We hire out ultrasonic inspection equipment with crews to refineries and power stations. Climbing scaffolds to measure wall thickness by hand is slow, so we need a tethered crawler that clings to steel pipes and vessels and scans them in a raster.

1. Forty a year. This is a premium product: reliability comes before price.
2. It works on steel from 2 in pipe (60.3 mm outside) to flat plate, in any attitude. It also drives lengthwise along vessels from 3.6 m diameter.
3. Each scan line is 300 mm long, swept at 650 mm/s or more. The crawler travels at 300 mm/s or more. Both axes give at least 100 counts per mm.
4. It climbs a vertical wall while the 30 m tether pulls back with 250 N along the steel.
5. Mass is 16 kg at most, for one person to lift.
6. It fits a case 950 x 400 mm inside with the tether off, and works under 180 mm of free height above flat plate.
7. It carries our 0.2 kg probe: 12.7 mm element, 5 MHz, M16 x 1 thread, fed with water at 3 bar and 0.3 l/min through 4 mm tube, with two 50 ohm lines.
8. The probe rides over weld caps of 3 mm. If it catches on a lug, the crawler's rated push must not bend it.
9. For driving, the probe lifts 35 mm clear of flat plate without a hand on it, and stays up with the power off.
10. It runs from our controller: three 24 V motor channels of 90 W each and a 24 V, 1 A auxiliary output, with at most 270 W drawn at once.
11. A stop button sits on the scanner. After a stop or power loss the crawler stays where it is on a wall.
12. It works outdoors, in rain and running water.
13. Worn running parts are changed with hand tools, with lubricated parts left closed.
14. A precision machine shop builds it in small batches. There is no money for moulds, dies or casting patterns, and fitters assemble it by hand.

## Design

**What the wall and the pipe ask**

The hardest drive case is the vertical wall. At the 16 kg limit the weight is 157 N, and with the tether's 250 N the wheels must push 407 N. Two motors of 0.14 N m, geared 72.7 to 1 for the speed, are rated to push about 413 N. Rolling drag and the shoe's friction take some 18 N of that, so I aim for 14 kg: 137 + 250 = 387 N.

The 2 in pipe sets the shape underneath. With 92 mm wheels 121 mm apart, the pipe's axis lies √(76.15² − 60.5²) = 46.2 mm below the axles. Its crown then stands 29.9 mm above the plane of the wheels' feet. Everything between the wheels must arch over that, and the probe must rise as far.

**Holding on**

A strap or chain round the pipe would have to be over 11 m long on a 3.6 m vessel, and does nothing on plate. Suction cups leak on a wet 60 mm pipe. Magnetic wheels suit the whole range.

Each wheel is a neodymium ring, 88 x 66 x 14.8 mm, between two mild steel pole discs. A polyurethane tread stands 1 mm proud of the discs and gives the grip. I estimate 300 N of pull per wheel, still to be tested. Four wheels then need a friction coefficient of 387/1200 = 0.32 on the wall.

Four wheels on a stiff frame would stand on three. The left drive unit therefore rocks 5 degrees each way on a sleeve in two polymer bushes, which run dry because changing a wheel opens this pivot. The right unit is bolted solid.

**Which way to sweep**

A rail across a 60 mm pipe would have steel under it for only a fraction of 300 mm. With the rail along the pipe, the whole line lies over metal and the wheels step round. Sweeping with the crawler itself would mean reversing 14 kg on every line instead of a light carriage.

So two drive units stand at the ends of a two-beam bridge. The front beam is the scan rail, 32 mm square and 444 mm long. The rear one is a 1 x 2 in T-slot profile that carries the boxes and sensors. Both are sawn extrusions with faced ends. Dowels locate the rear beam, and the blocks at the rail's ends, on the brackets. The idler block slides 0.6 mm each way to absorb the difference in their lengths.

**Wheel drives**

A worm gear would hold the crawler without a brake, but at about 50 % efficiency its motor would need 8.9/(72.7 x 0.5) = 0.24 N m. The motor gives 0.14. I use three spur stages, 19:91, 16:48 and 16:81, which make 72.7 to 1. With 20:90 first, the rated push would be only 388 N, and drag would use up the 1 N that it has over the wall's need. With 18:92 the crawler would fall to 291 mm/s.

- Needed: 387 N x 0.046 m / 2 = 8.9 N m per unit.
- Given: 0.14 x 72.7 = 10.2 N m before losses. The 9.5 N m rating needs 93 % efficiency, or 98 % a stage.
- Push at the rating: 2 x 9.5/0.046 = 413 N.
- Resolution: 512 x 72.7/(π x 92) = 129 counts per mm.

Spur gears run backwards, so each wheel motor has a power-off brake of 0.2 N m, which holds 14.5 N m at the wheels. Each wheel sits between two 6901 bearings, one in the inner plate and one in the gear cover. The gears are 42CrMo4, hobbed and hardened.

**Scan drive**

A screw of 10 mm lead would turn at 3,900 rpm for 650 mm/s, in water and rust. A toothed belt moves 60 mm a turn. It runs over the rail and returns inside it.

Two spur stages make 6.375 to 1. The motor gives 0.14 x 6.375/0.00955 = 93 N before losses, rated at 89 N. At 736 mm/s it turns at about 4,700 rpm. A 4,096-count encoder gives 435 counts per mm. Four vee rollers with eccentric hubs guide the carriage. It travels 350 mm between buffers: the line, 10 mm at each end of it to run up and brake, and 30 mm more for parking. If the parking ramp began where the line ends, the carriage would fall below 650 mm/s within the line. The carriage weighs about 1.3 kg and the motor's rotor counts as an estimated 3 kg more, so a stop from 650 mm/s takes 4.3 x 0.65²/(2 x 0.01) = 91 N, of a peak of 150 N.

**Keeping the probe on the steel**

A vertical slide with 45 mm of travel would put a tall guide in the water and grit. I choose a parallelogram arm with 44 mm links, which keeps the probe fork upright. The shoe can rise 45 mm and sink 10 mm. A torsion spring on the arm's shaft presses it on the steel with an estimated 10 to 20 N. The links lie near level on flat plate, so drag on the shoe hardly changes its load. The price is that the probe moves along the scan line as it rises, by 2.6 mm between plate and 2 in pipe.

A gimbal lets the shoe tilt 8 degrees along the scan and 10 degrees along the drive. The hardened wear ring rises at 22 degrees over 3.2 mm, as a skid for weld caps. Its flat sole shuts the water column without a soft seal.

In the last 30 mm of travel a ramp presses down a roller, whose lever is clamped on the arm's shaft, and lifts the shoe 40 mm. The ramp takes an estimated 55 N of the drive's 89 N. The roller ends in a hollow, where the shoe stays up with the power off.

**Making forty a year**

Without patterns or moulds, housings, brackets and carriage are milled from 6061 and hard anodised, with inside corners rounded for the cutter. The arm plate, upper link and probe fork are 7075, because they take the push of a blocked shoe. The tether bracket is laser-cut from 6 mm plate. Motors, bearings, belt, rollers, cable chain, connectors and stop button are bought.

**Wires, water and the stop**

The probe's two coaxial lines and water tube pass under the scan drive and through a cable chain to the carriage. Motor leads go to a distribution board in the junction box. The stop circuit has two channels. Opening either one applies the wheel brakes and puts each motor on a braking resistor.

The wheels' stray field would trip ordinary magnetic end switches, so I use Hall switches that go on at 15 mT.

**Assembly and service**

The carriage goes on the rail first, then both belt blocks, the belt and its clamp. The arm follows, then the left bracket, the rear beam with its boxes, and the right bracket. The drive units come next, and the leads are plugged in last. Housing, gear case and cover are closed metal to metal on flange sealant.

To change a wheel, the unit comes off the bridge, then its encoder cap and inner plate. One screw frees bearing and wheel, and the gears stay shut. The wear ring has two screws, and the shoe comes off with three.

**Check against the brief**

The changes that this list still asks for, to clear a 3.6 m vessel and welds on small pipe, to seal the scan gears, for the probe's second line and for full speed against the tether's pull, are not in the model below yet, and all must be made before release.

- 2 in pipe: met on bare pipe, with 3.1 mm between the drive housing and the crown, and about 2 mm once the treads are worn. A 3 mm weld cap then catches the drive units and the brackets, so their arches must be raised.
- 3.6 m vessel, lengthwise: to be tested with new treads on smooth steel, missed with worn ones or across a weld cap. The crown stands 303²/3600 = 25.5 mm high under a cable chain at 26 mm. Treads worn to 91 mm use up that gap, and the chain rubs. The inner pole discs then touch too, as the steel rises about 0.6 mm across each and only 0.5 mm of tread stands proud. A 3 mm cap on the crown reaches 28.5 mm even with new treads, and catches the chain and the tether bracket, which lies at 27 mm. Both must sit higher and the inner discs get a wider bevel, at some cost in pull, all worked out for worn treads and such a cap. The outer discs stand about 4 mm off the vessel, and the pull that this costs must be included.
- Any attitude: to be tested. Overhead, an estimated 125 N of tether pull away from bare steel lifts a rear wheel, or 65 N on 1 mm of paint. The tether must be hung off within 5 m, and a safety line tied to the handles.
- Stroke, speeds and counts: met by the sums, with 300 mm, 736 and 310 mm/s, 435 and 129 counts per mm, but travel is missed on a wall against the tether's full pull. There the channel's 90 W holds the crawler to about 285 mm/s at the motors' rating. For 300 mm/s a motor needs 24 x 300/310 = 23.2 V, and 90 W at 3.3 A comes at 27.3 V. The tether may therefore drop only 4 V instead of 5, and its motor cores need a quarter more copper. Running up and braking within 10 mm at each end of the line are to be worked out with the carriage's 13 N on top of the 91, then tested, above all with the rail upright and within the channel's 90 W.
- Wall with 250 N: to be tested. Rated push exceeds the need by 413 - 387 = 26 N. Rolling drag, at least 1 % of 1,200 N, and the shoe's friction, an estimated 6 N, use up 18 N of that. So little is left that the drag and the gears' losses are to be measured, and wet grip is unproven.
- Mass: met. The specification is 12.2 kg, but my estimate with tether plugs is 13.9 kg of 16, to be weighed.
- Case and height: met, at about 830 x 341 mm of 950 x 400. Solid parts reach about 135 mm with the probe parked, and the probe lines loop to about 155 mm of 180.
- Probe and water: thread and tube are met. Both 50 ohm lines reach the carriage, but only one goes on to the probe, so the second is missed. Another lead must run from carriage to probe, and the buyer has to say where it connects. The water film is to be tested, since part of the feed escapes under the sole on small pipe. If the 3 bar is the supply at the ground, 30 m of height takes 2.9 of it and the tube at least 1.6. The buyer has to say, and must then raise it.
- Weld caps: to be tested. The skid is 3.2 mm high, but the fork's toes pass only 3.7 mm above flat steel.
- Caught probe: to be tested. By estimate the arm stands the rated 413 N: its plate bears about 180 MPa beside the stop pin's slot, and 7075 yields at 500 MPa. Peak torque would push 696 N, so the controller may allow it only with the shoe parked.
- Lifted probe: met on plate, at 40 mm, or 37 with a tilted shoe and worn treads, against 35. The hollow holds 23 N, and the upright carriage pulls 13. On 2 in pipe only 10 mm remains.
- Supply: to be tested, with limits set in the controller. At their rating the motors take 3 x 3.3 A x 24 V = 238 W, and brakes, relays and sensors up to 18 W, or 0.75 A of the auxiliary output's 1 A. That leaves 14 W for losses in the tether, but the drop from a 29 V bus takes 3 x 3.3 A x 5 V = 50 W. Each channel alone then gives 3.3 A x 29 V = 96 W against its 90 W, and peaks of 6 A a motor would go further beyond. I therefore limit each channel to 90 W, and to 84 W while all three motors run: 3 x 84 + 18 = 270 W. The controller keeps to this by slowing the motors, and at 90 W a wheel motor at its rating drives at only about 285 mm/s, short of the 300. Whether it can hold such limits, and whether its 24 V channels have a 29 V bus, is still to be asked; without it a motor at its rating gets only 19 V and runs slower.
- Stop on a wall: the brakes hold, with 14.5 N m against 8.9, but wet grip is to be tested. The scan axis has no brake, so with the rail upright the carriage sinks slowly to its buffer. The buyer has yet to say whether it needs one.
- Rain: to be tested. Only a bearing's rubber seal parts the scan gears from the wet belt, and a lip seal there is still to be worked out.
- Service: met but for the pressed bushes. It takes a spare wheel, since a worn tread is glued to its magnet and is renewed on the bench. On the left unit the pivot comes apart too, and bronze bushes would lay their grease open. Its polymer bushes have none, but their wear under the unit's load is to be tested. On both units the gears stay shut, but the room behind the motor is opened and must be resealed. Belt and rollers are held by screws, but hand tools for the pressed bushes are still to be drawn.
- Tooling: met, with no moulds, dies or patterns, except for the scan rail. A stock profile must be found for its hollow section with vees.
- Reliability: not shown. The life of gears, belt, bushes and arm spring must be worked out.
- Cost: not costed.

design.py (build123d, millimetres) builds the pieces and their assembly, and ends with product, the parts list, where each made piece names the folder of its shop programs. Part 1 of 4:

FILE: design.py
"""Magnetic-wheel ultrasonic raster scanner with 300 mm stroke, standing on flat steel.

x runs along the rails, y is the rolling direction (scan rail in front, at +y), z points away from the steel.
"""
from math import acos, atan2, cos, degrees, hypot, pi, radians, sin, tan

from build123d import *


# ---------------------------------------------------------------- sizes: standards
PITCH = {2.5: 0.45, 3: 0.5, 4: 0.7, 5: 0.8, 6: 1.0, 8: 1.25}  # ISO metric coarse
CLEAR = {3: 3.4, 4: 4.5, 5: 5.5, 6: 6.6, 8: 9.0}  # ISO 273 medium
HEAD = {3: 5.5, 4: 7.0, 5: 8.5, 6: 10.0, 8: 13.0}  # ISO 4762
KEY_AF = {3: 2.5, 4: 3.0, 5: 4.0, 6: 5.0, 8: 6.0}
BEARINGS = {"6901": (12, 15.8, 24, 6), "688": (8, 10.6, 16, 5), "684": (4, 5.6, 9, 4)}  # bore, inner ring, outside, width
KEYWAY = {8: (2, 1.2, 5.0), 12: (4, 2.5, 7.8)}  # DIN 6885 by shaft: width, depth in the shaft, hub groove from the axis
CLIP_GROOVE, CLIP_SLOT, CLIP_T = 7, 0.95, 0.9  # DIN 6799 for 8 mm shafts
LEAD_IN = 0.4
SLIP = 0.02  # a reamer this much over, where a bought pin must slide in
GRIP = 0.02  # interference of press fits
PLAY = 0.05  # off a shaft that runs or slides in a reamed hole
BUSH_PLAY = 0.04  # of a polymer bush, once it is pressed in
SEAT, SMALL_SEAT = 0.005, 0.003  # k5 journals are this much over their bearings (clearance C3), whose outer rings slide in H7 seats
BORE_UNDER = 0.004  # a bearing's bore, in the middle of its tolerance, ISO 492
SLIDING, BONDED = 0.01, 0.025  # off a journal whose bearing slides on: to be clamped, or into retaining compound
END_FLOAT = 0.2  # one of a shaft's two bearing seats is this much deeper than its bearing stands
GEAR_FLOAT = 0.3  # the same in a drive unit, whose housing, gear case and cover bear metal on metal
GASKET_SHEET, GASKET_T = 0.6, 0.5  # the lid's gasket, as cut and as squeezed
M12, M8_FINE, BNC = (12, 1.0), (8, 1.0), (9.525, 0.794)  # sensor plug threads; BNC bulkhead thread 3/8-32

# ---------------------------------------------------------------- sizes: drive unit
# Its plates are drawn across the unit: origin midway between the axles, X toward a wheel, Y up, Z outward.
WHEEL_D, WHEELBASE, UNIT_X = 92, 121, 289
AXLE_U, AXLE_Z = WHEELBASE / 2, WHEEL_D / 2
PLATE_T, HOUSING_T, CASE_T, COVER_T, CAP_T = 9, 34, 12, 22, 8
RIM_T, BOSS_BLEND, CAP_BOSS_T, ENCODER_CAP_T = 10, 2, 8, 18
WALL_W = PLATE_T + HOUSING_T  # outer face of the housing
COVER_W = WALL_W + CASE_T
CAP_W = COVER_W + COVER_T
POLE_T, TREAD_T, WHEEL_GAP = 4, 15, 1
TREAD_PROUD = 1  # the wheel's pull of 300 N flattens the tread by 0.2, and it runs true within 0.1; it is renewed when worn to 91
WHEEL_T, POLE_D = 2 * POLE_T + TREAD_T, WHEEL_D - 2 * TREAD_PROUD
BAY_R, BAY_DEPTH = AXLE_Z + WHEEL_GAP, WHEEL_T + 2 * WHEEL_GAP
MAGNET_D, HUB_D, SPIGOT_D, HUB_BOSS_D, WHEEL_SCREW_R = 88, 66, 51, 21, 29.5
POLE_PILOT_T, PILOT_PLAY, TREAD_PLAY, GLUE_LINE = 1, 0.06, 0.04, 0.1  # a pilot on each pole centres the magnet, and that the tread
HUB_PLAY = 0.25  # left dry inside the magnet, as the hub grows by 0.1 when it is 60 K warmer
AXLE_D, COLLAR_D, SHAFT_D, SEAL_D, SEAL_T, SEAL_SEAT = 12, 16, 8, 24, 4, 6.5
SEAL_LEAD_D, SEAL_LEAD_L = 13.8, 3  # a cone of 20 degrees opens the seal's lip, DIN 3760
AXLE_WASHER_D, AXLE_WASHER_T, AXLE_DRAW, AXLE_THREAD = 15.5, 2.6, 0.3, (4, 10.5)  # the axle ends short of its washer, which so clamps the wheel
WHEEL_MOTOR, SCAN_MOTOR, BRAKE, ENCODER = (35, 60), (32, 72), (28, 16), (16, 8)  # diameter, length
MOTOR_PILOT_D, MOTOR_SHAFT_D, MOTOR_SCREW_R, MOTOR_PLAY = 16, 5, 11, 0.6
MOTOR_ROOM_D, SCAN_ROOM_D, BRAKE_ROOM_D = WHEEL_MOTOR[0] + MOTOR_PLAY, SCAN_MOTOR[0] + MOTOR_PLAY, BRAKE[0] + 4.6  # the motor's wires pass beside its brake
MOTOR_V, MOTOR_FLAT = 48, 2
GEAR_ROOM, MOTOR_WALL, INPUT_ROOM = 7, 4, 2  # depths in the cover
MOTOR_W = CAP_W - INPUT_ROOM - MOTOR_WALL

# Three spur stages, 4.79 x 3 x 5.06 = 72.7 to 1; with a 512-count encoder 129 counts a millimetre
FINE, COARSE, SHIFT, BACKLASH = 0.5, 0.8, 0.25, 0.04
Z_MOTOR, Z_INPUT, Z_PINION, Z_IDLER, Z_AXLE = 19, 91, 16, 48, 81
FINE_FACE, IDLER_FACE, AXLE_FACE, PINION_FACE = 5, 7, 8, 10.5
CENTRE_V = MOTOR_V - FINE * (Z_MOTOR + Z_INPUT) / 2


def apex(a, b, from_a, from_b):
    """The point at these distances from a and b, on the left of the line a to b."""
    span = hypot(b[0] - a[0], b[1] - a[1])
    way = atan2(b[1] - a[1], b[0] - a[0]) + acos((from_a**2 + span**2 - from_b**2) / (2 * from_a * span))
    return a[0] + from_a * cos(way), a[1] + from_a * sin(way)


def polar(r, angle, about=(0, 0)):
    return about[0] + r * cos(radians(angle)), about[1] + r * sin(radians(angle))


def circle_of(r, count=6):
    return [polar(r, 30 + 360 * k / count) for k in range(count)]


def both(*points):
    """Each point and its mirror image across the middle line."""
    return [(side * p[0], *p[1:]) for p in points for side in (1, -1)]


IDLER_AT = apex((0, CENTRE_V), (AXLE_U, 0), COARSE * (Z_PINION + Z_IDLER) / 2, COARSE * (Z_PINION + Z_AXLE) / 2)
AXLES, IDLERS, CENTRE, MOTOR = both((AXLE_U, 0)), both(IDLER_AT), [(0, CENTRE_V)], [(0, MOTOR_V)]

# Half outlines, from the top down: X, Y, corner radius
TOWER = [(20.5, 68, 4.5), (20.5, 47.5, 6.5)]
LOBE = [(95, 25, 14), (102.5, -15, 6), (61, -49, 37), (18, -13, 12)]
CASE_OUTLINE = TOWER + [(45, 47.5, 8)] + LOBE
GUARD_OUTLINE = TOWER + [(38, 47.5, 20), (56, 52.5, 30), (76.5, 52.5, 3.5), (74.5, 34.2, 6.5)] + LOBE
BOSS_OUTLINE = TOWER + [(33, 47.5, 4), (51, 32.5, 6.5), (76, 32.5, 5), (86, -12, 8), (60, -22, 15), (26, -13, 12)]
CAP_OUTLINE = [TOWER[0], (20.5, 45, 6.5), (27.5, 31, 12), (27.5, 9, 12), (21.5, -12.5, 4.5)]
CAP_BOSS = (0, 12, 22)
GEAR_CAVITY = [(*p, 34) for p in AXLES] + [(*p, 21) for p in IDLERS] + [(0, CENTRE_V, 8.6)]
INPUT_CAVITY = [(0, CENTRE_V, 24), (0, MOTOR_V, 15.5)]
TOWER_SCREWS, GUARD_SCREWS, WEB_SCREW = both((16, 63)), both((72, 48.6)), [(0, 22)]
RIM_SCREWS, ARCH_SCREWS, CAP_SCREWS = both((97, -11), (58, 37)), both((17, -7.5)), both((19.5, 39.5))
PLATE_DOWELS, COVER_DOWELS, DOWEL_D = both((26, 41)), both((31, 41.5)), 4
ENCODER_SCREWS, SPARE_HOLES = both((19, 36)), both((76, -8), (42, -11))
PIVOT_V, STOP_PIN_R, STOP_PIN_D, ROCK = 2, 24, 6, 5
STOP_PINS = both((STOP_PIN_R, PIVOT_V))
BRACKET_SCREWS = [(38, 37), (-46, 21), (-72, 22)]
RELIEF_R, RELIEF_W, RELIEF_FLOOR = 25, 18, 3  # pockets round the axles that save weight
SLEEVE_D, SLEEVE_SEAT, PIVOT_BUSH_D, PIVOT_BUSH_L, PIVOT_SPAN = 16, 6, 18, 12, 29
ENCODER_CAP_R, ENCODER_PORT_U, ENCODER_PORT_W, SOCKET_THREAD_L = 18.5, 30, 10, 7
HANDLE_SPAN, HANDLE_OVAL, HANDLE_BEND, HANDLE_REACH, HANDLE_TILT = 128, (12, 20), 22, 47, 30
HANDLE_V, HANDLE_SEAT, HANDLE_SCREW_V = 18.5, 7, -3.5  # each screw stands near the heel of its foot, which a pull would lift

# ---------------------------------------------------------------- sizes: scan rail and its drive
# Drawn about the rail's axis, with the product's directions.
RAIL_Y, RAIL_Z, RAIL_W, RAIL_LEFT, RAIL_RIGHT = 72, 50, 32, -241, 203
RAIL_PORT, VEE_MOUTH, VEE_DEPTH = 11, 9, 2
RAIL_PORTS = both((RAIL_PORT, RAIL_PORT), (RAIL_PORT, -RAIL_PORT))
FLANGE_T, FLANGE_HALF, FLANGE_LOW, FLANGE_HIGH = 6, 18, -24, 29
FLANGE_SCREWS, BUFFER_Z, BUFFER_L = both((12, 20), (9, -20)), 25.8, 5
FLANGE_DOWELS, SMALL_DOWEL_D = both((13.5, 0)), 3
BELT_W, BELT_PITCH, Z_PULLEY, PULLEY_Z = 9, 3, 20, 11  # HTD 3M
BELT_TIP_R, BELT_LAND_R, BELT_BACK_R, PULLEY_FLANGE_R, PULLEY_W = 8.0, 9.2, 10.4, 11.5, 13
PULLEY_ROOM = (-9, 9, -3.5, 24.5, 3.2)
BELT_HOLE_D, BELT_HOLE_X = 12.5, 24.5  # in each block, to lead the belt's end round the pulley
BLOCK_REAR, BLOCK_LOW, BLOCK_TOP = -20, -24, 27
IDLER_BLOCK_L, IDLER_X, TENSION_X, TENSION_Y, TENSION_TRAVEL = 39, -16, -33, 13, 3
IDLER_BLOCK_SCREWS = [(-15, -10), (-31, -10)]
IDLER_BLOCK_DOWELS, FRAME_FLOAT = [(-13, -1), (-30, -1)], 0.6  # the block slides this far each way on its dowels, to suit the beams' lengths
IDLER_COVER, IDLER_COVER_T, IDLER_COVER_SCREWS = (-31.5, -10, -17, 9, 2), 2, [(-28, -13), (-14, -13)]
DRIVE_BLOCK_L, DRIVE_BLOCK_FRONT, DRIVE_BLOCK_HIGH, SCAN_MOTOR_WALL = 73, 20, 34, 8
# Two spur stages, 2.55 x 2.5 = 6.375 to 1; with a 4096-count encoder 435 counts a millimetre
Z_SCAN_MOTOR, Z_LAY, Z_LAY_PINION, Z_SCAN = 20, 51, 22, 55
PULLEY_AT, SCAN_MOTOR_AT = (18, PULLEY_Z), (54, 6)
LAY_AT = apex(PULLEY_AT, SCAN_MOTOR_AT, FINE * (Z_LAY_PINION + Z_SCAN) / 2, FINE * (Z_SCAN_MOTOR + Z_LAY) / 2)
LAY_JOURNAL_D, LAY_SEAT_D, SCAN_COLLAR, SCAN_FACE = 4, 6, 6, 6.5
SCAN_COVER_T, SCAN_COVER_ROOM, SCAN_COVER_BUMP = 17, 13, 2
SCAN_COVER_OUTLINE = [(0, -12, 14), (72.5, -12, 7), (72.5, 31, 7), (50, 33, 30), (0, 33, 18)]
SCAN_COVER_SCREWS, SCAN_COVER_DOWELS = [(9, -5), (67, -6.5), (67, 25), (26, 28.5)], [(44, -8), (52, 28.5)]
CAN_L, CAN_LEFT, CAN_RIGHT, CAN_HALF, CAN_FLANGE = 70, -21, 18.5, 18.5, 6
CAN_SCREWS, CAN_SOCKET = both((13, 22), (13, -22)), (-6, 8)
BLOCK_END_SCREWS, BLOCK_END_DOWELS = [(-4, -17), (12, -17), (-4, 29), (12, 29)], [(4, -17), (4, 29)]
GUARD_X, GUARD_REACH, GUARD_FOOT, GUARD_Z, CABLE_GUARD_SCREWS = (10, 15), 34, 4, (-18, 2), [(24, -13), (24, -3)]
RAMP_Y, RAMP_T, RAMP_BASE_T, RAMP_CHEEK_T, RAMP_TOP = -1, 8, 5, 4, 65
RAMP_FOOT, LANE_END, LANE_FRONT = DRIVE_BLOCK_HIGH + RAMP_BASE_T, 35, 3
# The ramp's underside: nose, knee, crest and hollow. It begins at 27 degrees and steepens as the roller's lever gains, for an even pull of about 55 N.
# Behind the crest the roller climbs 1 into the hollow, 3.5 before the buffer, and stays there against 23 N or more
RAMP_CAM = [(-10, 63, 0), (3, 56.5, 30), (15, 43.3, 1), (19, 44.3, 7), (36, 44.3, 6)]
PARKED = 55.6  # the arm's angle in the hollow: the shoe stands 40 above the steel
RAMP_BASE_SCREWS, RAMP_THUMB, RAMP_PIN, RAMP_SCREW = [(x, y) for x in (22, 60) for y in (6.5, 15.5)], (52, 54), (52, 45), (66.5, 48)
LINE_CLIP_AT, LINE_CLIP_BORE, LINE_CLIP_T, LINE_CLIP_REACH = (36.5, -5), 9.5, 1.2, 10  # holds the probe lines under the drive block

# ---------------------------------------------------------------- sizes: carriage and probe arm
STROKE, OVERTRAVEL, CARRIAGE_X = 300, 25, -148
SCAN_LINE = (-36, -36 + STROKE)  # it leaves 10 at each end to run up and brake, and 30 more for parking
CARRIAGE_HALF, CARRIAGE_REAR, CARRIAGE_FRONT, CARRIAGE_LOW, CARRIAGE_TOP = 42, -35, 35, 6, 33
CARRIAGE_END_T, CARRIAGE_END_SCREWS, CARRIAGE_END_HOLES = 6, both((17, 27.5), (30.5, 18.5)), (6, -6)
ROLLER_D, ROLLER_T, ROLLER_CREST, ROLLER_X = 24, 10, 5.6, 25
ROLLER_Y = RAIL_W / 2 - (VEE_MOUTH - ROLLER_CREST) / 2 + ROLLER_D / 2
ROLLERS = both((ROLLER_X, ROLLER_Y), (ROLLER_X, -ROLLER_Y))
CLAMP_HALF, CLAMP_LOW, CLAMP_SCREWS = 34, 16.6, both((29, 10), (29, -10))
ARM_PLATE_T, ARM_PLATE_SCREWS = 6, [(x, z) for x in (-31, 0, 31) for z in (13, 24)]
ARM_PLATE_SPARES, ARM_PLATE_TAPS = [(-31, 35), (0, 35)], [(x, z) for x in (-15.5, 15.5) for z in (24, 35)]
BULKHEAD_T, BULKHEAD_X, BULKHEAD_TOP, BULKHEAD_PORT_Z = 6, (-22, 22), 71, 62
BULKHEAD_RECESS, BULKHEAD_RECESS_DEPTH = (-18, 18, 37, 54, 3.5), 2
BULKHEAD_WATER_X, BULKHEAD_JACK_X, BULKHEAD_SCREWS = -16, (-1, 14), [(0, 14), (15, 27)]
CHAIN_Y, CHAIN_W, CHAIN_H, CHAIN_R, CHAIN_PITCH, CHAIN_LOOP_X = 27, 16, 15, 34, 20, -194
CHAIN_SEAT = BLOCK_LOW + 2 * CHAIN_R
CHAIN_FOOT_T, CHAIN_FOOT_SCREWS = 2, [(16, -5), (16, 5)]
CHAIN_LINKS, CHAIN_FIXED_X, CHAIN_MOVING_X = 26, 191, -16  # the screws of its two ends
# The arm is a parallelogram; its pieces are drawn about their upper pivots, with Y on the line between the axles.
# The links lie near level, so that drag on the shoe hardly adds to its load.
ARM_X, ARM_Z, LINK_L, LINK_DROP, LINK_ANGLE = 64, 98, 44, 28, 15
RISE_RANGE = (-14, 65)  # 10 below the wheels to 45 above
ARM_FRONT = RAIL_Y + CARRIAGE_REAR - ARM_PLATE_T
LINK_HALF, LINK_HUB_R, LINK_NOSE_R, LINK_WEB_X, FORK_HALF, LOWER_LINK_HALF, LOWER_LINK_R = 26, 10.5, 8, -17, 21, 8, 6
TIE_PLATE_T, POST_D, PIN_D, PIN_BUSH_D, ARM_BUSH_D = 5, 6, 6, 8, 10
ARM_STOP_D, ARM_STOP_R, ARM_STOP_ANGLE = 5, 14, 200  # a pin in the upper link
SPRING_WIRE, SPRING_R, SPRING_COILS, SPRING_PITCH, SPRING_PRELOAD, SPRING_ROOM = 2, 7, 11, 2.1, 75, 27
POSTS = [(14, -SPRING_R - SPRING_WIRE / 2 - POST_D / 2), (0, -LINK_DROP)]
# A bar under the spring's post holds the tie plate when the wheels push the shoe against a lug
ARM_BAR, ARM_BAR_SCREWS = (7, 20, -37, -15.5), [(13.5, -20.5), (13.5, -32)]
ELBOW_PIN_L, ELBOW_HEAD_D, ELBOW_HEAD_T = 2 * LINK_HALF, 11, 2
LEVER_T, LEVER_GAP, LEVER_HALF, LEVER_ENDS, LEVER_SLIT, LEVER_CLAMP_X = 12.5, 1, 9, (-19, 22), 1, -12
FOLLOWER_R, FOLLOWER_ANGLE, FOLLOWER_D = 16, 16, 13  # the parking roller meets the ramp just above the shaft's level
TRIGGER_AT = (-6, -36)
PROBE_X, GIMBAL_Z, GIMBAL_HALF, GIMBAL_WALL, GIMBAL_BEVEL = -2, 9, 30.5, 4.5, 1.5
GIMBAL_LOW, GIMBAL_TOP = -4, 9  # about its pivots
GIMBAL_LEAD_IN = 1  # leads the gimbal past the arm plate's lower edge as the shoe is parked, wherever the arm's play has put it
GIMBAL_PIN_D, TILT_PIN_R, SCAN_TILT, DRIVE_TILT = 3, 9, 8, 10
TOE_BUSH_D, TOE_BUSH_L, TOE_FLANGE_D, TOE_FLANGE_T = 4.5, 3, 7.5, 0.75
GIMBAL_IN = GIMBAL_HALF - GIMBAL_WALL
PIVOT_HALF = GIMBAL_IN - TOE_FLANGE_T - PLAY  # of the fork's toes and of the shoe, between their bushes' flanges
ELBOW = polar(LINK_L, 180 + LINK_ANGLE, (ARM_X, ARM_Z))
FORK_TOE = (PROBE_X - ELBOW[0], GIMBAL_Z - ELBOW[1])
FORK_TOE_T, FORK_TOE_R, FORK_HIP, FORK_KNEE, FORK_KNEE_R = 4, 5.3, -38, -46, 6.5
FORK_LEG_T, FORK_ANKLE = 8.5, (1, 13)  # between these heights over its toe each leg thickens inward, clear of the tilted shoe
SHOE_HALF, SHOE_TOP, SHOE_PORT_Z, WATER_BORE, PROBE_THREAD, SHOE_SCREWS = 13, 31, 15, 13, (16, 1.0), [(-14, 8.7), (-14, -8.7)]
# The wear ring's sole rises all round at 22 degrees, as a skid for weld caps of 3.
# The sole is hard and flat, and itself shuts the water column. Its mouth just passes the focused beam, and gapes 0.3 on a 2 in pipe
WEAR_RING_D, WEAR_RING_T, SOLE_D, SKID_H, MOUTH_D, BLEED_D = 40, 5.8, 24.5, 3.2, 9, 1.5

# ---------------------------------------------------------------- sizes: rear beam and what it carries
# Drawn about the middle of the beam's top face. The beam is 1 x 2 in T-slot profile.
BEAM_Y, BEAM_TOP, BEAM_H, BEAM_END = -61.5, 55, 25.4, 255
SLOT_Y, SLOT_LIP, BEAM_PORT_D = BEAM_H / 2, 2.2, 5
T_SLOT = [(3.25, 0), (3.25, SLOT_LIP), (7.4, SLOT_LIP), (7.4, 3.6), (3, 8.2)]  # across, deep
BRACKET_T, RIGHT_PLATE_T, BEAM_SCREW_GRIP = 33, 7, 15
BEAM_DOWEL_D, BEAM_DOWEL_Z = 6, 7.4  # two stand in the beam's hollow at each end
BOX_X, BOX_HALF, BOX_REAR, BOX_FRONT, BOX_TOP, BOX_LOW, BOX_FLOOR, BOX_WALL = 23, 85, -49.5, 27.5, 33, -22, 3, 5
BOX_FOOT_X, BOX_FOOT_T, BOX_SCREW_X, BOX_TAB_T = 104, 5, 96, 13
LID_RIM_T, LID_T, PANEL_T = 3, 6.5, 3
LID_SCREWS = [(x, y) for x in (-81, 0, 81) for y in (23.5, -45.5)]
LID_MARKS = [(x, y) for x in (-70, 0, 70) for y in (11, -38)]
PANEL_SCREWS = both((76, 25), (76, -15)) + [(0, 18), (0, -2)]
MAIN_PORTS, MAIN_PORT_Z = [(-39, 26, 30), (40, 20, 23)], 10  # X, panel hole, plug diameter
BOARD_Z, BOARD_T, BOARD_HALF, BOARD_Y, BOARD_SCREWS = 9, 1.6, (66, 23), -5.5, both((62, 19), (62, -19))
SOCKETS = {"M12 socket": M12, "M8 socket": M8_FINE, "Stop socket": M8_FINE}
SIDE_PORTS = [(-1, 2.5, 26.5, "M8 socket"), (-1, -26, 26.5, "Stop socket"), (-1, -11.5, 13.5, "M12 socket"),
              (1, 0.5, 23.5, "M12 socket"), (1, -32, 26.5, "M8 socket"), (1, -21, 13, "M12 socket")]
BOARD_PLUGS = [(-51, 13), (-47, -7.5), (-60, 0), (60, 4.5), (60, -9), (48, -1), (-37, -17), (36, -17)]  # for the side ports, then the main ports
TETHER_T, TETHER_SCREWS, TETHER_EYE = 6, [(-72, -37.5), (0, -37.5), (72, -37.5)], (-145.5, 11.5, 20)  # Y, radii
HOOK_FLANK, HOOK_MOUTH, HOOK_MOUTH_ANGLE = 30, 8, 200  # the bill goes round behind the eye, and the mouth opens to the left
TETHER_OUTER, TETHER_INNER = [(97, -27, 3), (97, -88, 16), (66, -144.5, 16)], [(81, -50, 5), (81, -84, 12), (57, -128.5, 12)]
STOP_X, STOP_HALF, STOP_H, STOP_BASE_HALF, STOP_BASE_T, STOP_WALL = -209, (26, 25), 30, 41, 3, 3.5
STOP_BASE_SCREWS, STOP_BOX_SCREWS, STOP_PORT, BUTTON_HOLE = both((34, SLOT_Y), (34, -SLOT_Y)), both((21.5, 20.5), (21.5, -20.5)), (-3, 10), 16.2
SENSOR_HOLDER_X, SENSOR_AT, SENSOR_THREAD, HOLDER_T = (-150, 185), (19, 6), (5, 0.5), 10  # they face the trigger magnet 5 and 10 before the buffers, outside the scan line
WATER_BLOCK_X, WATER_BLOCK_T, WATER_SCREW_X, WATER_PORT_Z, WATER_JACK_X, WATER_X = 227.5, 12, 15, 30, (-15.5, 1.5), 18

PX, NX, PY, NY, PZ, NZ = (1, 0, 0), (-1, 0, 0), (0, 1, 0), (0, -1, 0), (0, 0, 1), (0, 0, -1)


# ---------------------------------------------------------------- sketches and features
def at(point, way=PZ, x=None):
    return Location(Plane(origin=point, z_dir=way, x_dir=x))


def on_x(x, points):
    return [(x, p[0], p[1]) for p in points]


def on_y(y, points):
    return [(p[0], y, p[1]) for p in points]


def on_z(z, points):
    return [(p[0], p[1], z) for p in points]


def outline(corners):
    """A polygon through (u, v) or (u, v, corner radius)."""
    if sum(a[0] * b[1] - b[0] * a[1] for a, b in zip(corners, corners[1:] + corners[:1])) < 0:
        corners = corners[::-1]
    with BuildSketch() as sketch:
        Polygon(*[c[:2] for c in corners], align=None)
        for u, v, radius in (c for c in corners if len(c) > 2 and c[2]):
            fillet(sketch.vertices().sort_by_distance((u, v, 0))[0], radius)
    return sketch.sketch


def symmetric(half):
    return outline(half + [(-c[0], *c[1:]) for c in reversed(half)])


def oblong(u0, u1, v0, v1, radius=0):
    return outline([(u0, v0, radius), (u1, v0, radius), (u1, v1, radius), (u0, v1, radius)])


def discs(circles):
    with BuildSketch() as sketch:
        for u, v, radius in circles:
            with Locations((u, v)):
                Circle(radius)
    return sketch.sketch


def wrap(circles):
    """The outline of a band laid counterclockwise round (u, v, radius); a negative radius is a hollow curve."""
    normals = [degrees(atan2(b[1] - a[1], b[0] - a[0]) - acos((a[2] - b[2]) / hypot(b[0] - a[0], b[1] - a[1])))
               for a, b in zip(circles, circles[1:] + circles[:1])]
    with BuildSketch() as sketch:
        with BuildLine():
            for k, c in enumerate(circles):
                start, end, after = normals[k - 1], normals[k], circles[(k + 1) % len(circles)]
                turn = (end - start) % 360 if c[2] > 0 else -((start - end) % 360)
                ThreePointArc(*(polar(c[2], start + turn * f, c) for f in (0, 0.5, 1)))
                Line(polar(c[2], end, c), polar(after[2], end, after))
        make_face()
    return sketch.sketch


def arc_slot(about, r, start, end, width):
    """A slot along an arc, counterclockwise from the start angle."""
    with BuildSketch() as sketch:
        SlotArc(Edge.make_three_point_arc(*(polar(r, a, about) for a in (start, (start + end) / 2, end))), width)
    return sketch.sketch


def hexagon(across_flats):
    return outline([polar(across_flats / 2 / cos(pi / 6), 60 * k) for k in range(6)])


def teeth(module, count, shift=0.0):
    """Involute spur teeth, 20 degrees, the first one on +X."""
    pitch_r, angle = module * count / 2, radians(20)
    base, tip, root = pitch_r * cos(angle), pitch_r + module * (1 + shift), pitch_r - module * (1.25 - shift)
    half_at_base = (module * (pi / 2 + 2 * shift * tan(angle)) - BACKLASH) / (2 * pitch_r) + tan(angle) - angle
    radii = [max(base, root), (max(base, root) + tip) / 2, tip]
    flank = [(r, degrees(half_at_base - tan(acos(base / r)) + acos(base / r))) for r in radii]
    edges, foot, crest = [], flank[0][1], flank[2][1]
    for middle in (360 * k / count for k in range(count)):
        for side in (-1, 1):
            edges.append(Edge.make_three_point_arc(*(polar(r, middle + side * a) for r, a in flank)))
            if root < base:
                edges.append(Edge.make_line(polar(root, middle + side * foot), polar(base, middle + side * foot)))
        edges.append(Edge.make_line(polar(tip, middle - crest), polar(tip, middle + crest)))
        edges.append(Edge.make_line(polar(root, middle + foot), polar(root, middle + 360 / count - foot)))
    return Face(Wire(edges))


def pad(sketch, start, end, along="Z", mode=Mode.ADD):
    """Extrudes a sketch along an axis. Its u, v are y, z along X; x, z along Y; x, y along Z."""
    plane = {"X": Plane.YZ.offset(start), "Y": Plane.XZ.offset(-end), "Z": Plane.XY.offset(start)}[along]
    extrude(sketch.moved(plane.location), amount=end - start, dir=plane.z_dir, mode=mode)


def pocket(sketch, start, end, along="Z"):
    pad(sketch, start, end, along, Mode.SUBTRACT)


def spin(profile):
    """Revolves (radius, z) points about Z."""
    revolve(outline(list(profile)).moved(Plane.XZ.location), Axis.Z)


def stepped(start, steps, bore=0):
    """The half section of a shaft from z = start: (diameter, length) steps, with lead-ins on both ends. A cone has a pair of diameters."""
    points, z = [], start
    for d, length in steps:
        first, last = d if isinstance(d, tuple) else (d, d)
        points += [(first / 2, z), (last / 2, z + length)]
        z += length
    (r0, _), (r1, _) = points[0], points[-1]
    if r0 == points[1][0]:
        points[:1] = [(r0 - LEAD_IN, start), (r0, start + LEAD_IN)]
    points[-1:] = [(r1, z - LEAD_IN), (r1 - LEAD_IN, z)]
    return [(bore / 2, start), *dict.fromkeys(points), (bore / 2, z)]


def sink(profile, spots, way):
    """Cuts a round hole, given as (radius, depth) points, at each spot of a face that looks along way."""
    rim = Wire.make_polygon([(0, 0, 0), *((r, 0, -depth) for r, depth in profile), *([(0, 0, -profile[-1][1])] if profile[-1][0] else [])])
    cutter = Solid.revolve(Face(rim), 360, Axis.Z)
    add([cutter.moved(at(spot, way)) for spot in spots], mode=Mode.SUBTRACT)


def drill_end(d, depth):
    return [(d / 2, depth), (0, depth + d / 2 / tan(radians(59)))]


def drilled(spots, way, d, depth, blind=False):
    sink([(d / 2, 0), *(drill_end(d, depth) if blind else [(d / 2, depth)])], spots, way)


def tapped(spots, way, m, depth):
    """A blind thread; its core hole goes three pitches deeper."""
    core = m - PITCH[m]
    sink([(m / 2, 0), (m / 2, depth), (core / 2, depth), *drill_end(core, depth + 3 * PITCH[m])], spots, way)


def reamed(spots, way, d, depth, blind=False):
    mouth = [(d / 2 + 0.3, 0), (d / 2, 0.3), (d / 2, depth)]
    pilot = round(20 * (d - 0.15)) / 20
    sink(mouth + ([(pilot / 2, depth), *drill_end(pilot, depth + 1)] if blind else []), spots, way)


def bored(spots, way, *steps):
    """A seat with a lead-in: (diameter, depth) steps, each deeper and narrower than the last."""
    profile, top = [(steps[0][0] / 2 + LEAD_IN, 0)], LEAD_IN
    for d, depth in steps:
        profile += [(d / 2, top), (d / 2, depth)]
        top = depth
    sink(profile, spots, way)


def bearing_seat(spots, way, name, through=None, spare=0):
    _, _, outside, width = BEARINGS[name]
    bored(spots, way, (outside, width + spare), (outside - (3 if outside > 10 else 2), through or width + spare + 0.5))


def counterbored(spots, way, m, seat, depth):
    r = HEAD[m] / 2 + 0.5
    sink([(r, 0), (r, seat), (CLEAR[m] / 2, seat), (CLEAR[m] / 2, depth)], spots, way)


def countersunk(spots, way, m, depth):
    r = 1.12 * m  # ISO 10642
    sink([(r, 0), (CLEAR[m] / 2, r - CLEAR[m] / 2), (CLEAR[m] / 2, depth)], spots, way)


def keyseat(shaft_d, middle, length):
    width, depth, _ = KEYWAY[shaft_d]
    run = (length - width) / 2
    pocket(wrap([(0, middle - run, width / 2), (0, middle + run, width / 2)]), shaft_d / 2 - depth, shaft_d, "X")


def keyed_bore(shaft_d, length):
    width, _, reach = KEYWAY[shaft_d]
    r = (shaft_d + SLIP) / 2
    sink([(r + 0.3, 0), (r, 0.3), (r, length - 0.3), (r + 0.3, length)], [(0, 0, length)], PZ)
    pocket(oblong(0, reach, -width / 2, width / 2), 0, length)


def rim_of(piece, axis, end=-1):
    """The outer edges of the piece's last flat face along an axis."""
    return piece.faces().filter_by(axis).sort_by(axis)[end].outer_wire().edges()


# ---------------------------------------------------------------- drive unit
def make_inner_plate():
    with BuildPart() as plate:
        pad(symmetric(GUARD_OUTLINE), 0, PLATE_T)
        chamfer(rim_of(plate, Axis.Z, 0), 0.8)
        bearing_seat(on_z(PLATE_T, AXLES), PZ, "6901", through=PLATE_T)
        for axle, arc in zip(AXLES, ((-145, 145), (150, 325))):
            pocket(arc_slot(axle, RELIEF_R, *arc, RELIEF_W), RELIEF_FLOOR, PLATE_T)
        drilled(on_z(PLATE_T, MOTOR), PZ, BRAKE_ROOM_D, PLATE_T)
        drilled(on_z(PLATE_T, TOWER_SCREWS + GUARD_SCREWS), PZ, CLEAR[3], PLATE_T)
        countersunk(on_z(0, WEB_SCREW), NZ, 3, PLATE_T)
        reamed(on_z(PLATE_T, PLATE_DOWELS), PZ, DOWEL_D + SLIP, PLATE_T)
        bored([(0, PIVOT_V, 0)], NZ, (SLEEVE_D, PLATE_T))
        reamed(on_z(0, STOP_PINS), NZ, STOP_PIN_D - GRIP, PLATE_T)
        drilled(on_z(0, ENCODER_SCREWS), NZ, 3, PLATE_T)  # M3
        drilled(on_z(0, BRACKET_SCREWS), NZ, 5, PLATE_T)  # M5
    return plate.part


def make_drive_housing():
    with BuildPart() as housing:
        pad(symmetric(GUARD_OUTLINE), 0, HOUSING_T)
        pocket(discs([(*p, BAY_R) for p in AXLES]), 0, BAY_DEPTH)
        for axle, arc in zip(AXLES, ((-170, 125), (55, 350))):
            pocket(arc_slot(axle, RELIEF_R, *arc, RELIEF_W), BAY_DEPTH, HOUSING_T - RELIEF_FLOOR)
        drilled(on_z(HOUSING_T, MOTOR), PZ, MOTOR_ROOM_D, HOUSING_T)
        bored(on_z(HOUSING_T, AXLES), PZ, (SEAL_D, SEAL_SEAT), (COLLAR_D + 1, HOUSING_T - BAY_DEPTH))
        bearing_seat(on_z(HOUSING_T, IDLERS + CENTRE), PZ, "688")
        drilled(on_z(HOUSING_T, RIM_SCREWS + ARCH_SCREWS), PZ, 3, HOUSING_T - BAY_DEPTH)  # M3
        tapped(on_z(HOUSING_T, TOWER_SCREWS), PZ, 3, 9.5)
        reamed(on_z(HOUSING_T, COVER_DOWELS), PZ, DOWEL_D - GRIP, 6, blind=True)
        tapped(on_z(0, TOWER_SCREWS + GUARD_SCREWS + WEB_SCREW), NZ, 3, 8.5)
        reamed(on_z(0, PLATE_DOWELS), NZ, DOWEL_D - GRIP, 6, blind=True)
        bored([(0, PIVOT_V, 0)], NZ, (SLEEVE_D, SLEEVE_SEAT))
        tapped([(0, PIVOT_V, SLEEVE_SEAT)], NZ, 8, 13.5)
    return housing.part


def make_gear_case():
    with BuildPart() as case:
        pad(symmetric(CASE_OUTLINE), 0, CASE_T)
        pocket(discs(GEAR_CAVITY), 0, CASE_T)
        drilled(on_z(CASE_T, MOTOR), PZ, MOTOR_ROOM_D, CASE_T)
        drilled(on_z(CASE_T, TOWER_SCREWS + RIM_SCREWS + ARCH_SCREWS), PZ, CLEAR[3], CASE_T)
        reamed(on_z(CASE_T, COVER_DOWELS), PZ, DOWEL_D + SLIP, CASE_T)
    return case.part


MOTOR_SCREWS = [polar(MOTOR_SCREW_R, 45 + 90 * k) for k in range(4)]
HANDLE_SCREWS = both((HANDLE_SPAN / 2, HANDLE_V + HANDLE_SCREW_V))


def make_gear_cover():
    motor_face = MOTOR_W - COVER_W
    with BuildPart() as cover:
        pad(oblong(-WHEELBASE, WHEELBASE, -WHEEL_D, WHEEL_D), 0, RIM_T)  # trimmed to the case once the boss is blended in
        pad(symmetric(BOSS_OUTLINE), RIM_T, COVER_T)
        fillet(cover.faces().filter_by(Axis.Z).sort_by(Axis.Z)[1].inner_wires()[0].edges(), BOSS_BLEND)
        pad(symmetric(CASE_OUTLINE), 0, COVER_T, mode=Mode.INTERSECT)
        fillet(rim_of(cover, Axis.Z), 2)
        pocket(discs(GEAR_CAVITY), 0, GEAR_ROOM)
        for side in (1, -1):  # saves weight
            pocket(outline([(side * u, v, 3.5) for u, v in ((24, -4), (44, -4), (44, 9), (57, 20), (50, 28), (38, 28), (38, 8), (24, 4))]), GEAR_ROOM,
                   COVER_T - RELIEF_FLOOR)
        pocket(discs(INPUT_CAVITY), COVER_T - INPUT_ROOM, COVER_T)
        bored(on_z(0, MOTOR), NZ, (MOTOR_ROOM_D, motor_face), (MOTOR_PILOT_D, COVER_T))
        countersunk([(u, MOTOR_V + v, motor_face + MOTOR_WALL) for u, v in MOTOR_SCREWS], PZ, 3, MOTOR_WALL)
        bearing_seat(on_z(GEAR_ROOM, AXLES), NZ, "6901", spare=GEAR_FLOAT)
        bearing_seat(on_z(GEAR_ROOM, IDLERS), NZ, "688", spare=GEAR_FLOAT)
        bearing_seat(on_z(GEAR_ROOM, CENTRE), NZ, "688", through=COVER_T, spare=GEAR_FLOAT)
        drilled(on_z(0, TOWER_SCREWS + RIM_SCREWS + ARCH_SCREWS), NZ, CLEAR[3], COVER_T)
        reamed(on_z(0, COVER_DOWELS), NZ, DOWEL_D + SLIP, 7, blind=True)
        tapped(on_z(COVER_T, CAP_SCREWS), PZ, 3, 9.5)
        tapped(on_z(COVER_T, SPARE_HOLES), PZ, 3, 6)
        tapped(on_z(COVER_T, HANDLE_SCREWS), PZ, 4, 10.2)
    return cover.part


def make_end_cap():
    with BuildPart() as cap:
        pad(symmetric(CAP_OUTLINE), 0, CAP_T)
        chamfer(rim_of(cap, Axis.Z), 0.6)
        pad(discs([CAP_BOSS]), CAP_T, CAP_T + CAP_BOSS_T)
        fillet(rim_of(cap, Axis.Z), 4)
        pocket(discs(INPUT_CAVITY), 0, 5)
        pocket(discs([(*CAP_BOSS[:2], CAP_BOSS[2] - 4)]), 0, CAP_T + CAP_BOSS_T - 3)
        drilled(on_z(CAP_T, TOWER_SCREWS + ARCH_SCREWS + CAP_SCREWS), PZ, CLEAR[3], CAP_T)
    return cap.part


def make_left_encoder_cap():
    """About the motor's axis; the plug enters from +X."""
    lug, room = (ENCODER_SCREWS[0][0], ENCODER_SCREWS[0][1] - MOTOR_V), ENCODER_CAP_T - 1.8
    with BuildPart() as cap:
        pad(wrap([(0, 0, ENCODER_CAP_R), (-lug[0], lug[1], 5), (-10, -17.5, 1.5), (10, -17.5, 1.5), (ENCODER_PORT_U - 5, lug[1], 5),
                  (ENCODER_PORT_U - 3, 7, 3), (18.3, 14, -4)]), -ENCODER_CAP_T, 0)
        fillet(rim_of(cap, Axis.Z, 0), 1)
        drilled([(0, 0, 0)], PZ, BRAKE_ROOM_D, room)
        counterbored(on_z(-ENCODER_CAP_T, both(lug)), NZ, 3, 3.5, ENCODER_CAP_T)
        drilled([(ENCODER_PORT_U, 0, -ENCODER_PORT_W)], PX, M12[0], ENCODER_PORT_U - 15)  # M12 x 1 socket; its leads pass on through this hole
    return cap.part


def make_right_encoder_cap():
    with BuildPart() as cap:
        add(make_left_encoder_cap())
        mirror(about=Plane.YZ, mode=Mode.REPLACE)
    return cap.part


HANDLE_LEG = 8  # left on each leg when it is bent, and milled to the slanted foot


def make_handle():
    """An oval bar bent to a U that leans up from the cover; its feet stand on Z = 0."""
    half, lean = HANDLE_SPAN / 2, Plane(origin=(0, 0, 0), x_dir=PX, z_dir=(0, -cos(radians(HANDLE_TILT)), sin(radians(HANDLE_TILT))))
    with BuildPart() as handle:
        with BuildLine(lean) as path:
            FilletPolyline((-half, -HANDLE_LEG), (-half, HANDLE_REACH), (half, HANDLE_REACH), (half, -HANDLE_LEG), radius=HANDLE_BEND)
        with BuildSketch(Plane(origin=lean.from_local_coords((-half, -HANDLE_LEG)), x_dir=PX, z_dir=lean.y_dir)):
            SlotOverall(HANDLE_OVAL[1], HANDLE_OVAL[0], rotation=90)
        sweep(path=path.line)
        split(bisect_by=Plane.XY, keep=Keep.TOP)
        counterbored(both((half, HANDLE_SCREW_V, HANDLE_REACH)), PZ, 4, HANDLE_REACH - HANDLE_SEAT, HANDLE_REACH)
    return handle.part


POLE_STEPS = [(HUB_D - PILOT_PLAY, POLE_PILOT_T), (POLE_D, POLE_T)]


def make_pole_disc():
    """Z = 0 on the face that the magnet is bonded to."""
    with BuildPart() as disc:
        spin(stepped(-POLE_PILOT_T, POLE_STEPS, bore=SPIGOT_D))
        countersunk(on_z(POLE_T, circle_of(WHEEL_SCREW_R, 3)), PZ, 3, POLE_T + POLE_PILOT_T)
    return disc.part


HUB_END, HUB_LAND = [(HUB_BOSS_D, POLE_T / 2), (SPIGOT_D - PILOT_PLAY, POLE_T / 2 + POLE_PILOT_T)], TREAD_T - 2 * POLE_PILOT_T
HUB_STEPS = HUB_END + [(HUB_D - HUB_PLAY, HUB_LAND)] + HUB_END[::-1]


def make_wheel_hub():
    with BuildPart() as hub:
        spin(stepped(0, HUB_STEPS))
        pocket(discs([(0, 0, SPIGOT_D / 2 - 2)]) - discs([(0, 0, HUB_BOSS_D / 2)]), POLE_T + 2, WHEEL_T)
        keyed_bore(AXLE_D, WHEEL_T)
        drilled(on_z((WHEEL_T + HUB_LAND) / 2, circle_of(WHEEL_SCREW_R)), PZ, 3, HUB_LAND)  # M3
    return hub.part


def make_tread():
    """A band of polyurethane, 95 Shore A, over the magnet; its crosshatch is knurled."""
    with BuildPart() as tread:
        pad(discs([(0, 0, WHEEL_D / 2)]), 0, TREAD_T)
        drilled([(0, 0, TREAD_T)], PZ, MAGNET_D, TREAD_T)
    return tread.part


# The shafts of a drive unit have Z = 0 on the inner plate's inner face.
GEAR_W = WALL_W + 1  # where the first gears begin
BEARING_W = COVER_W + GEAR_ROOM
IDLER_GEAR_W, INPUT_GEAR_W = GEAR_W + PINION_FACE, CAP_W - INPUT_ROOM + 0.5
INBOARD_W, SHAFT_START = PLATE_T - BEARINGS["6901"][3], WALL_W - BEARINGS["688"][3]
AXLE_START, WHEEL_W = INBOARD_W + AXLE_DRAW, PLATE_T + WHEEL_GAP
AXLE_GEAR_L, INPUT_HUB_L = BEARING_W - 1 - GEAR_W, INPUT_GEAR_W - BEARING_W - BEARINGS["688"][3] - 0.5
AXLE_KEYS, AXLE_KEY_L = (WHEEL_W + WHEEL_T / 2, GEAR_W + AXLE_GEAR_L / 2), 14
IDLER_KEY, INPUT_KEY, SMALL_KEY_L = IDLER_GEAR_W + IDLER_FACE / 2, INPUT_GEAR_W - 1, 6
INPUT_CLIP_W = INPUT_GEAR_W + FINE_FACE
# Each shaft has one bearing pressed on while its other end stands on the anvil; the second slides on, so no force passes through any balls.
AXLE_SEAT_D, SHAFT_SEAT_D, WHEEL_SEAT_D, BONDED_SEAT_D = AXLE_D + SEAT, SHAFT_D + SEAT, AXLE_D - SLIDING, SHAFT_D - BONDED
AXLE_STEPS = [(WHEEL_SEAT_D, WHEEL_W + WHEEL_T - AXLE_START), (COLLAR_D, GEAR_W - WHEEL_W - WHEEL_T - SEAL_LEAD_L), ((COLLAR_D, SEAL_LEAD_D), SEAL_LEAD_L),
              (AXLE_SEAT_D, BEARING_W + 6 - GEAR_W)]
PINION_TIP_D = COARSE * (Z_PINION + 2 + 2 * SHIFT)
IDLER_STEPS = [(SHAFT_SEAT_D, 5), (10, GEAR_W - WALL_W), (PINION_TIP_D, PINION_FACE), (SHAFT_SEAT_D, BEARING_W - 0.5 - IDLER_GEAR_W), (BONDED_SEAT_D, 5.5)]
CENTRE_STEPS = [(SHAFT_SEAT_D, 5), (10, IDLER_GEAR_W - WALL_W), (PINION_TIP_D, IDLER_FACE), (10, 0.5), (BONDED_SEAT_D, INPUT_CLIP_W + 3 - BEARING_W)]


def cut_teeth(module, count, shift, start, face):
    """Turns the blank between start and start + face into teeth."""
    pocket(discs([(0, 0, module * (count / 2 + 2))]), start, start + face)
    pad(teeth(module, count, shift), start, start + face)


def clip_groove(z):
    pocket(discs([(0, 0, SHAFT_D)]), z, z + CLIP_SLOT)
    pad(discs([(0, 0, CLIP_GROOVE / 2)]), z, z + CLIP_SLOT)


def make_axle():
    with BuildPart() as axle:
        spin(stepped(AXLE_START, AXLE_STEPS))
        for middle in AXLE_KEYS:
            keyseat(AXLE_D, middle, AXLE_KEY_L)
        tapped([(0, 0, AXLE_START)], NZ, *AXLE_THREAD)
    return axle.part


AXLE_WASHER_STEPS = [(AXLE_WASHER_D, AXLE_WASHER_T)]


def make_axle_washer():
    """Lies sunk in the inner plate. With its screw out, the inboard bearing and the wheel slide off, and the gear case stays shut."""
    with BuildPart() as washer:
        spin(stepped(0, AXLE_WASHER_STEPS))
        countersunk([(0, 0, AXLE_WASHER_T)], PZ, AXLE_THREAD[0], AXLE_WASHER_T)
    return washer.part


def make_idler_shaft():
    with BuildPart() as shaft:
        spin(stepped(SHAFT_START, IDLER_STEPS))
        cut_teeth(COARSE, Z_PINION, SHIFT, GEAR_W, PINION_FACE)
        keyseat(SHAFT_D, IDLER_KEY, SMALL_KEY_L)
    return shaft.part


def make_centre_shaft():
    with BuildPart() as shaft:
        spin(stepped(SHAFT_START, CENTRE_STEPS))
        cut_teeth(COARSE, Z_PINION, SHIFT, IDLER_GEAR_W, IDLER_FACE)
        clip_groove(INPUT_CLIP_W)
        keyseat(SHAFT_D, INPUT_KEY, SMALL_KEY_L)
    return shaft.part


AXLE_HUB_D, INPUT_HUB_D, MOTOR_PINION_L = 21, 12.5, FINE_FACE + 0.5

AXLE_GEAR_HOLES, IDLER_GEAR_HOLES, INPUT_GEAR_HOLES = (20, 16), (11.5, 7), (14, 10)  # circle's radius, drill


def make_axle_gear():
    with BuildPart() as gear:
        pad(discs([(0, 0, AXLE_HUB_D / 2)]), 0, AXLE_GEAR_L)
        pad(teeth(COARSE, Z_AXLE, -SHIFT), 1, 1 + AXLE_FACE)
        keyed_bore(AXLE_D, AXLE_GEAR_L)
        drilled(on_z(1 + AXLE_FACE, circle_of(AXLE_GEAR_HOLES[0])), PZ, AXLE_GEAR_HOLES[1], AXLE_FACE)
    return gear.part


def make_idler_gear():
    with BuildPart() as gear:
        pad(teeth(COARSE, Z_IDLER, -SHIFT), 0, IDLER_FACE)
        keyed_bore(SHAFT_D, IDLER_FACE)
        drilled(on_z(IDLER_FACE, circle_of(IDLER_GEAR_HOLES[0])), PZ, IDLER_GEAR_HOLES[1], IDLER_FACE)
    return gear.part


def make_input_gear():
    with BuildPart() as gear:
        pad(discs([(0, 0, INPUT_HUB_D / 2)]), 0, INPUT_HUB_L)
        pad(teeth(FINE, Z_INPUT), INPUT_HUB_L, INPUT_HUB_L + FINE_FACE)
        keyed_bore(SHAFT_D, INPUT_HUB_L + FINE_FACE)
        drilled(on_z(INPUT_HUB_L + FINE_FACE, circle_of(INPUT_GEAR_HOLES[0])), PZ, INPUT_GEAR_HOLES[1], FINE_FACE)
    return gear.part


PINION_BORE_R, PINION_FLAT = MOTOR_SHAFT_D / 2 + SLIP, MOTOR_FLAT + SLIP


def make_motor_pinion():  # bonded on the motor's flatted shaft
    with BuildPart() as pinion:
        pad(teeth(FINE, Z_MOTOR), 0, MOTOR_PINION_L)
        pocket(discs([(0, 0, PINION_BORE_R)]) & oblong(-3, PINION_FLAT, -3, 3), 0, MOTOR_PINION_L)
    return pinion.part


def make_scan_pinion():  # the same for the scan motor, with one tooth more
    with BuildPart() as pinion:
        pad(teeth(FINE, Z_SCAN_MOTOR), 0, MOTOR_PINION_L)
        pocket(discs([(0, 0, PINION_BORE_R)]) & oblong(-3, PINION_FLAT, -3, 3), 0, MOTOR_PINION_L)
    return pinion.part


# ---------------------------------------------------------------- bridge
def rail_section():
    """Outline and hollow of the scan rail, as (y, z): a vee on each flank."""
    h, m = RAIL_W / 2, VEE_MOUTH / 2
    vee = [(h, -m), (h - VEE_DEPTH, VEE_DEPTH - m), (h - VEE_DEPTH - 1, VEE_DEPTH - m), (h - VEE_DEPTH - 1, m - VEE_DEPTH), (h - VEE_DEPTH, m - VEE_DEPTH),
           (h, m)]
    top = [(h, h - 1), (h - 1, h), (1 - h, h), (-h, h - 1)]
    outer = vee + top + [(-y, -z) for y, z in vee + top]
    half = [(7.2, -14), (7.2, -8.8), (11.2, -4.8), (11.2, 4.8), (7.2, 8.8), (7.2, 14)]
    return outer, half + [(-y, z) for y, z in reversed(half)]


RAIL_L, RAIL_THREAD = RAIL_RIGHT - RAIL_LEFT, 12


def make_scan_rail():
    outer, hollow = rail_section()
    with BuildPart() as rail:
        pad(outline(outer), 0, RAIL_L, "X")
        pocket(outline(hollow), 0, RAIL_L, "X")
        drilled(on_x(0, RAIL_PORTS), NX, 4 - PITCH[4], RAIL_L)
        drilled(on_x(0, RAIL_PORTS), NX, 4, RAIL_THREAD)  # M4
        drilled(on_x(RAIL_L, RAIL_PORTS), PX, 4, RAIL_THREAD)
    return rail.part


def beam_section():
    """Outline and hollow of the rear beam, as (y, z), with six T-slots."""
    slot, h = [(-a, d) for a, d in T_SLOT] + T_SLOT[::-1], BEAM_H
    upper = [(y - a, -d) for y in (SLOT_Y, -SLOT_Y) for a, d in slot]
    half = [(h, -1), (h - 1, 0)] + upper + [(1 - h, 0), (-h, -1)] + [(d - h, -SLOT_Y - a) for a, d in slot]
    hollow = [(3.1, -2.2), (3.1, -5.1), (8.2, -10.3), (8.2, -15.1), (3.1, -20.3), (3.1, -23.2)]
    return half + [(-y, -h - z) for y, z in half], hollow + [(-y, z) for y, z in reversed(hollow)]


BEAM_PORTS, BEAM_THREAD = both((SLOT_Y, -SLOT_Y)), 18


def make_rear_beam():
    outer, hollow = beam_section()
    with BuildPart() as beam:
        pad(outline(outer), -BEAM_END, BEAM_END, "X")
        pocket(outline(hollow), -BEAM_END, BEAM_END, "X")
        drilled(on_x(BEAM_END, BEAM_PORTS), PX, BEAM_PORT_D, 2 * BEAM_END)
        drilled(on_x(BEAM_END, BEAM_PORTS), PX, 6, BEAM_THREAD)  # M6
        drilled(on_x(-BEAM_END, BEAM_PORTS), NX, 6, BEAM_THREAD)
    return beam.part


# Both brackets have their origin between the axles, on the beam's end face.
BEAM_SCREWS = [(BEAM_Y + y, BEAM_TOP + z - AXLE_Z) for y, z in BEAM_PORTS]
BEAM_SEAT = (BEAM_Y - BEAM_H, BEAM_Y + BEAM_H, BEAM_TOP - BEAM_H - AXLE_Z, BEAM_TOP - AXLE_Z)
BEAM_DOWELS = [(BEAM_Y, BEAM_TOP - SLOT_Y + side * BEAM_DOWEL_Z - AXLE_Z) for side in (1, -1)]
BRACKET_NOSE, BRACKET_HUMP = RAIL_Y + BLOCK_REAR, 17
BUSH_CHAMFER = 1  # clears the round under a bush's flange


def on_nose(points):
    """Points of the idler block, on the left bracket's front face."""
    return [(RAIL_LEFT - FLANGE_T + x + BEAM_END, BRACKET_NOSE, RAIL_Z + z - AXLE_Z) for x, z in points]


def make_left_bracket():
    """Carries the left unit's pivot; its arch clears a 2 in pipe."""
    rear, front, low, top = BEAM_SEAT
    stop_d = round(STOP_PIN_D + 4 * STOP_PIN_R * sin(radians(ROCK / 2)), 1)
    with BuildPart() as bracket:
        pad(outline([(rear, low, 2), (front + 6, low, 8), (-18, -12.5, 12), (18, -12.5, 12), (30, low, 8), (BRACKET_NOSE, low, 0), (BRACKET_NOSE, top + 3, 0),
                     (26, top + 3, 12), (14, BRACKET_HUMP, 10), (-14, BRACKET_HUMP, 10), (-34, top + 1, 12), (rear, top + 1, 2)]), -BRACKET_T, 0, "X")
        bored([(0, 0, PIVOT_V)], PX, (25, BRACKET_T - PIVOT_SPAN), (PIVOT_BUSH_D, BRACKET_T))
        for x, way in ((PIVOT_SPAN - BRACKET_T, PX), (-BRACKET_T, NX)):
            sink([(PIVOT_BUSH_D / 2 + BUSH_CHAMFER, 0), (PIVOT_BUSH_D / 2, BUSH_CHAMFER)], [(x, 0, PIVOT_V)], way)
        drilled(on_x(-BRACKET_T, STOP_PINS), NX, stop_d, 7)  # the stop pins' play is the rocking angle
        counterbored(on_x(-BRACKET_T, BEAM_SCREWS), NX, 6, BRACKET_T - BEAM_SCREW_GRIP, BRACKET_T)
        reamed(on_x(0, BEAM_DOWELS), PX, BEAM_DOWEL_D - GRIP, 7, blind=True)
        tapped(on_nose(IDLER_BLOCK_SCREWS), PY, 5, 13)
        reamed(on_nose(IDLER_BLOCK_DOWELS), PY, DOWEL_D - GRIP, 8, blind=True)
    return bracket.part


def make_right_bracket():
    rear, front, low, top = BEAM_SEAT
    outer = UNIT_X - BEAM_END
    inner = outer - RIGHT_PLATE_T
    nose = RAIL_Y + DRIVE_BLOCK_FRONT
    with BuildPart() as bracket:
        pad(outline([(rear, low, 2), (front + 6, low, 8), (-18, -12.5, 12), (18, -12.5, 12), (34, -20, 8), (nose, -20, 5), (nose, 39.5, 5), (52, 39.5, 6),
                     (46, 43, 4),
                     (31, 43, 4), (29, 27, 6.5), (-80, 29, 6), (rear, top + 4, 6)]), inner, outer, "X")
        pad(outline([(rear, low, 2), (front, low, 0), (front, top + 1, 2), (rear, top + 1, 2)]), 0, inner, "X")
        counterbored(on_x(outer, BEAM_SCREWS), PX, 6, outer - BEAM_SCREW_GRIP, outer)
        countersunk([(outer, RAIL_Y + y, RAIL_Z + z - AXLE_Z) for y, z in BLOCK_END_SCREWS], PX, 4, RIGHT_PLATE_T)
        reamed([(inner, RAIL_Y + y, RAIL_Z + z - AXLE_Z) for y, z in BLOCK_END_DOWELS], NX, DOWEL_D + SLIP, RIGHT_PLATE_T)
        reamed(on_x(0, BEAM_DOWELS), NX, BEAM_DOWEL_D - GRIP, 7, blind=True)
        drilled(on_x(outer, BRACKET_SCREWS), PX, CLEAR[5], RIGHT_PLATE_T)
        reamed(on_x(outer, STOP_PINS), PX, STOP_PIN_D + SLIP, RIGHT_PLATE_T)
    return bracket.part


SLEEVE_L = SLEEVE_SEAT + PLATE_T + PIVOT_SPAN + 2 + END_FLOAT  # with two bush flanges
SLEEVE_STEPS, SLEEVE_BORE = [(SLEEVE_D - PLAY, SLEEVE_L)], 8.5


def make_pivot_sleeve():
    with BuildPart() as sleeve:
        spin(stepped(0, SLEEVE_STEPS, bore=SLEEVE_BORE))
    return sleeve.part
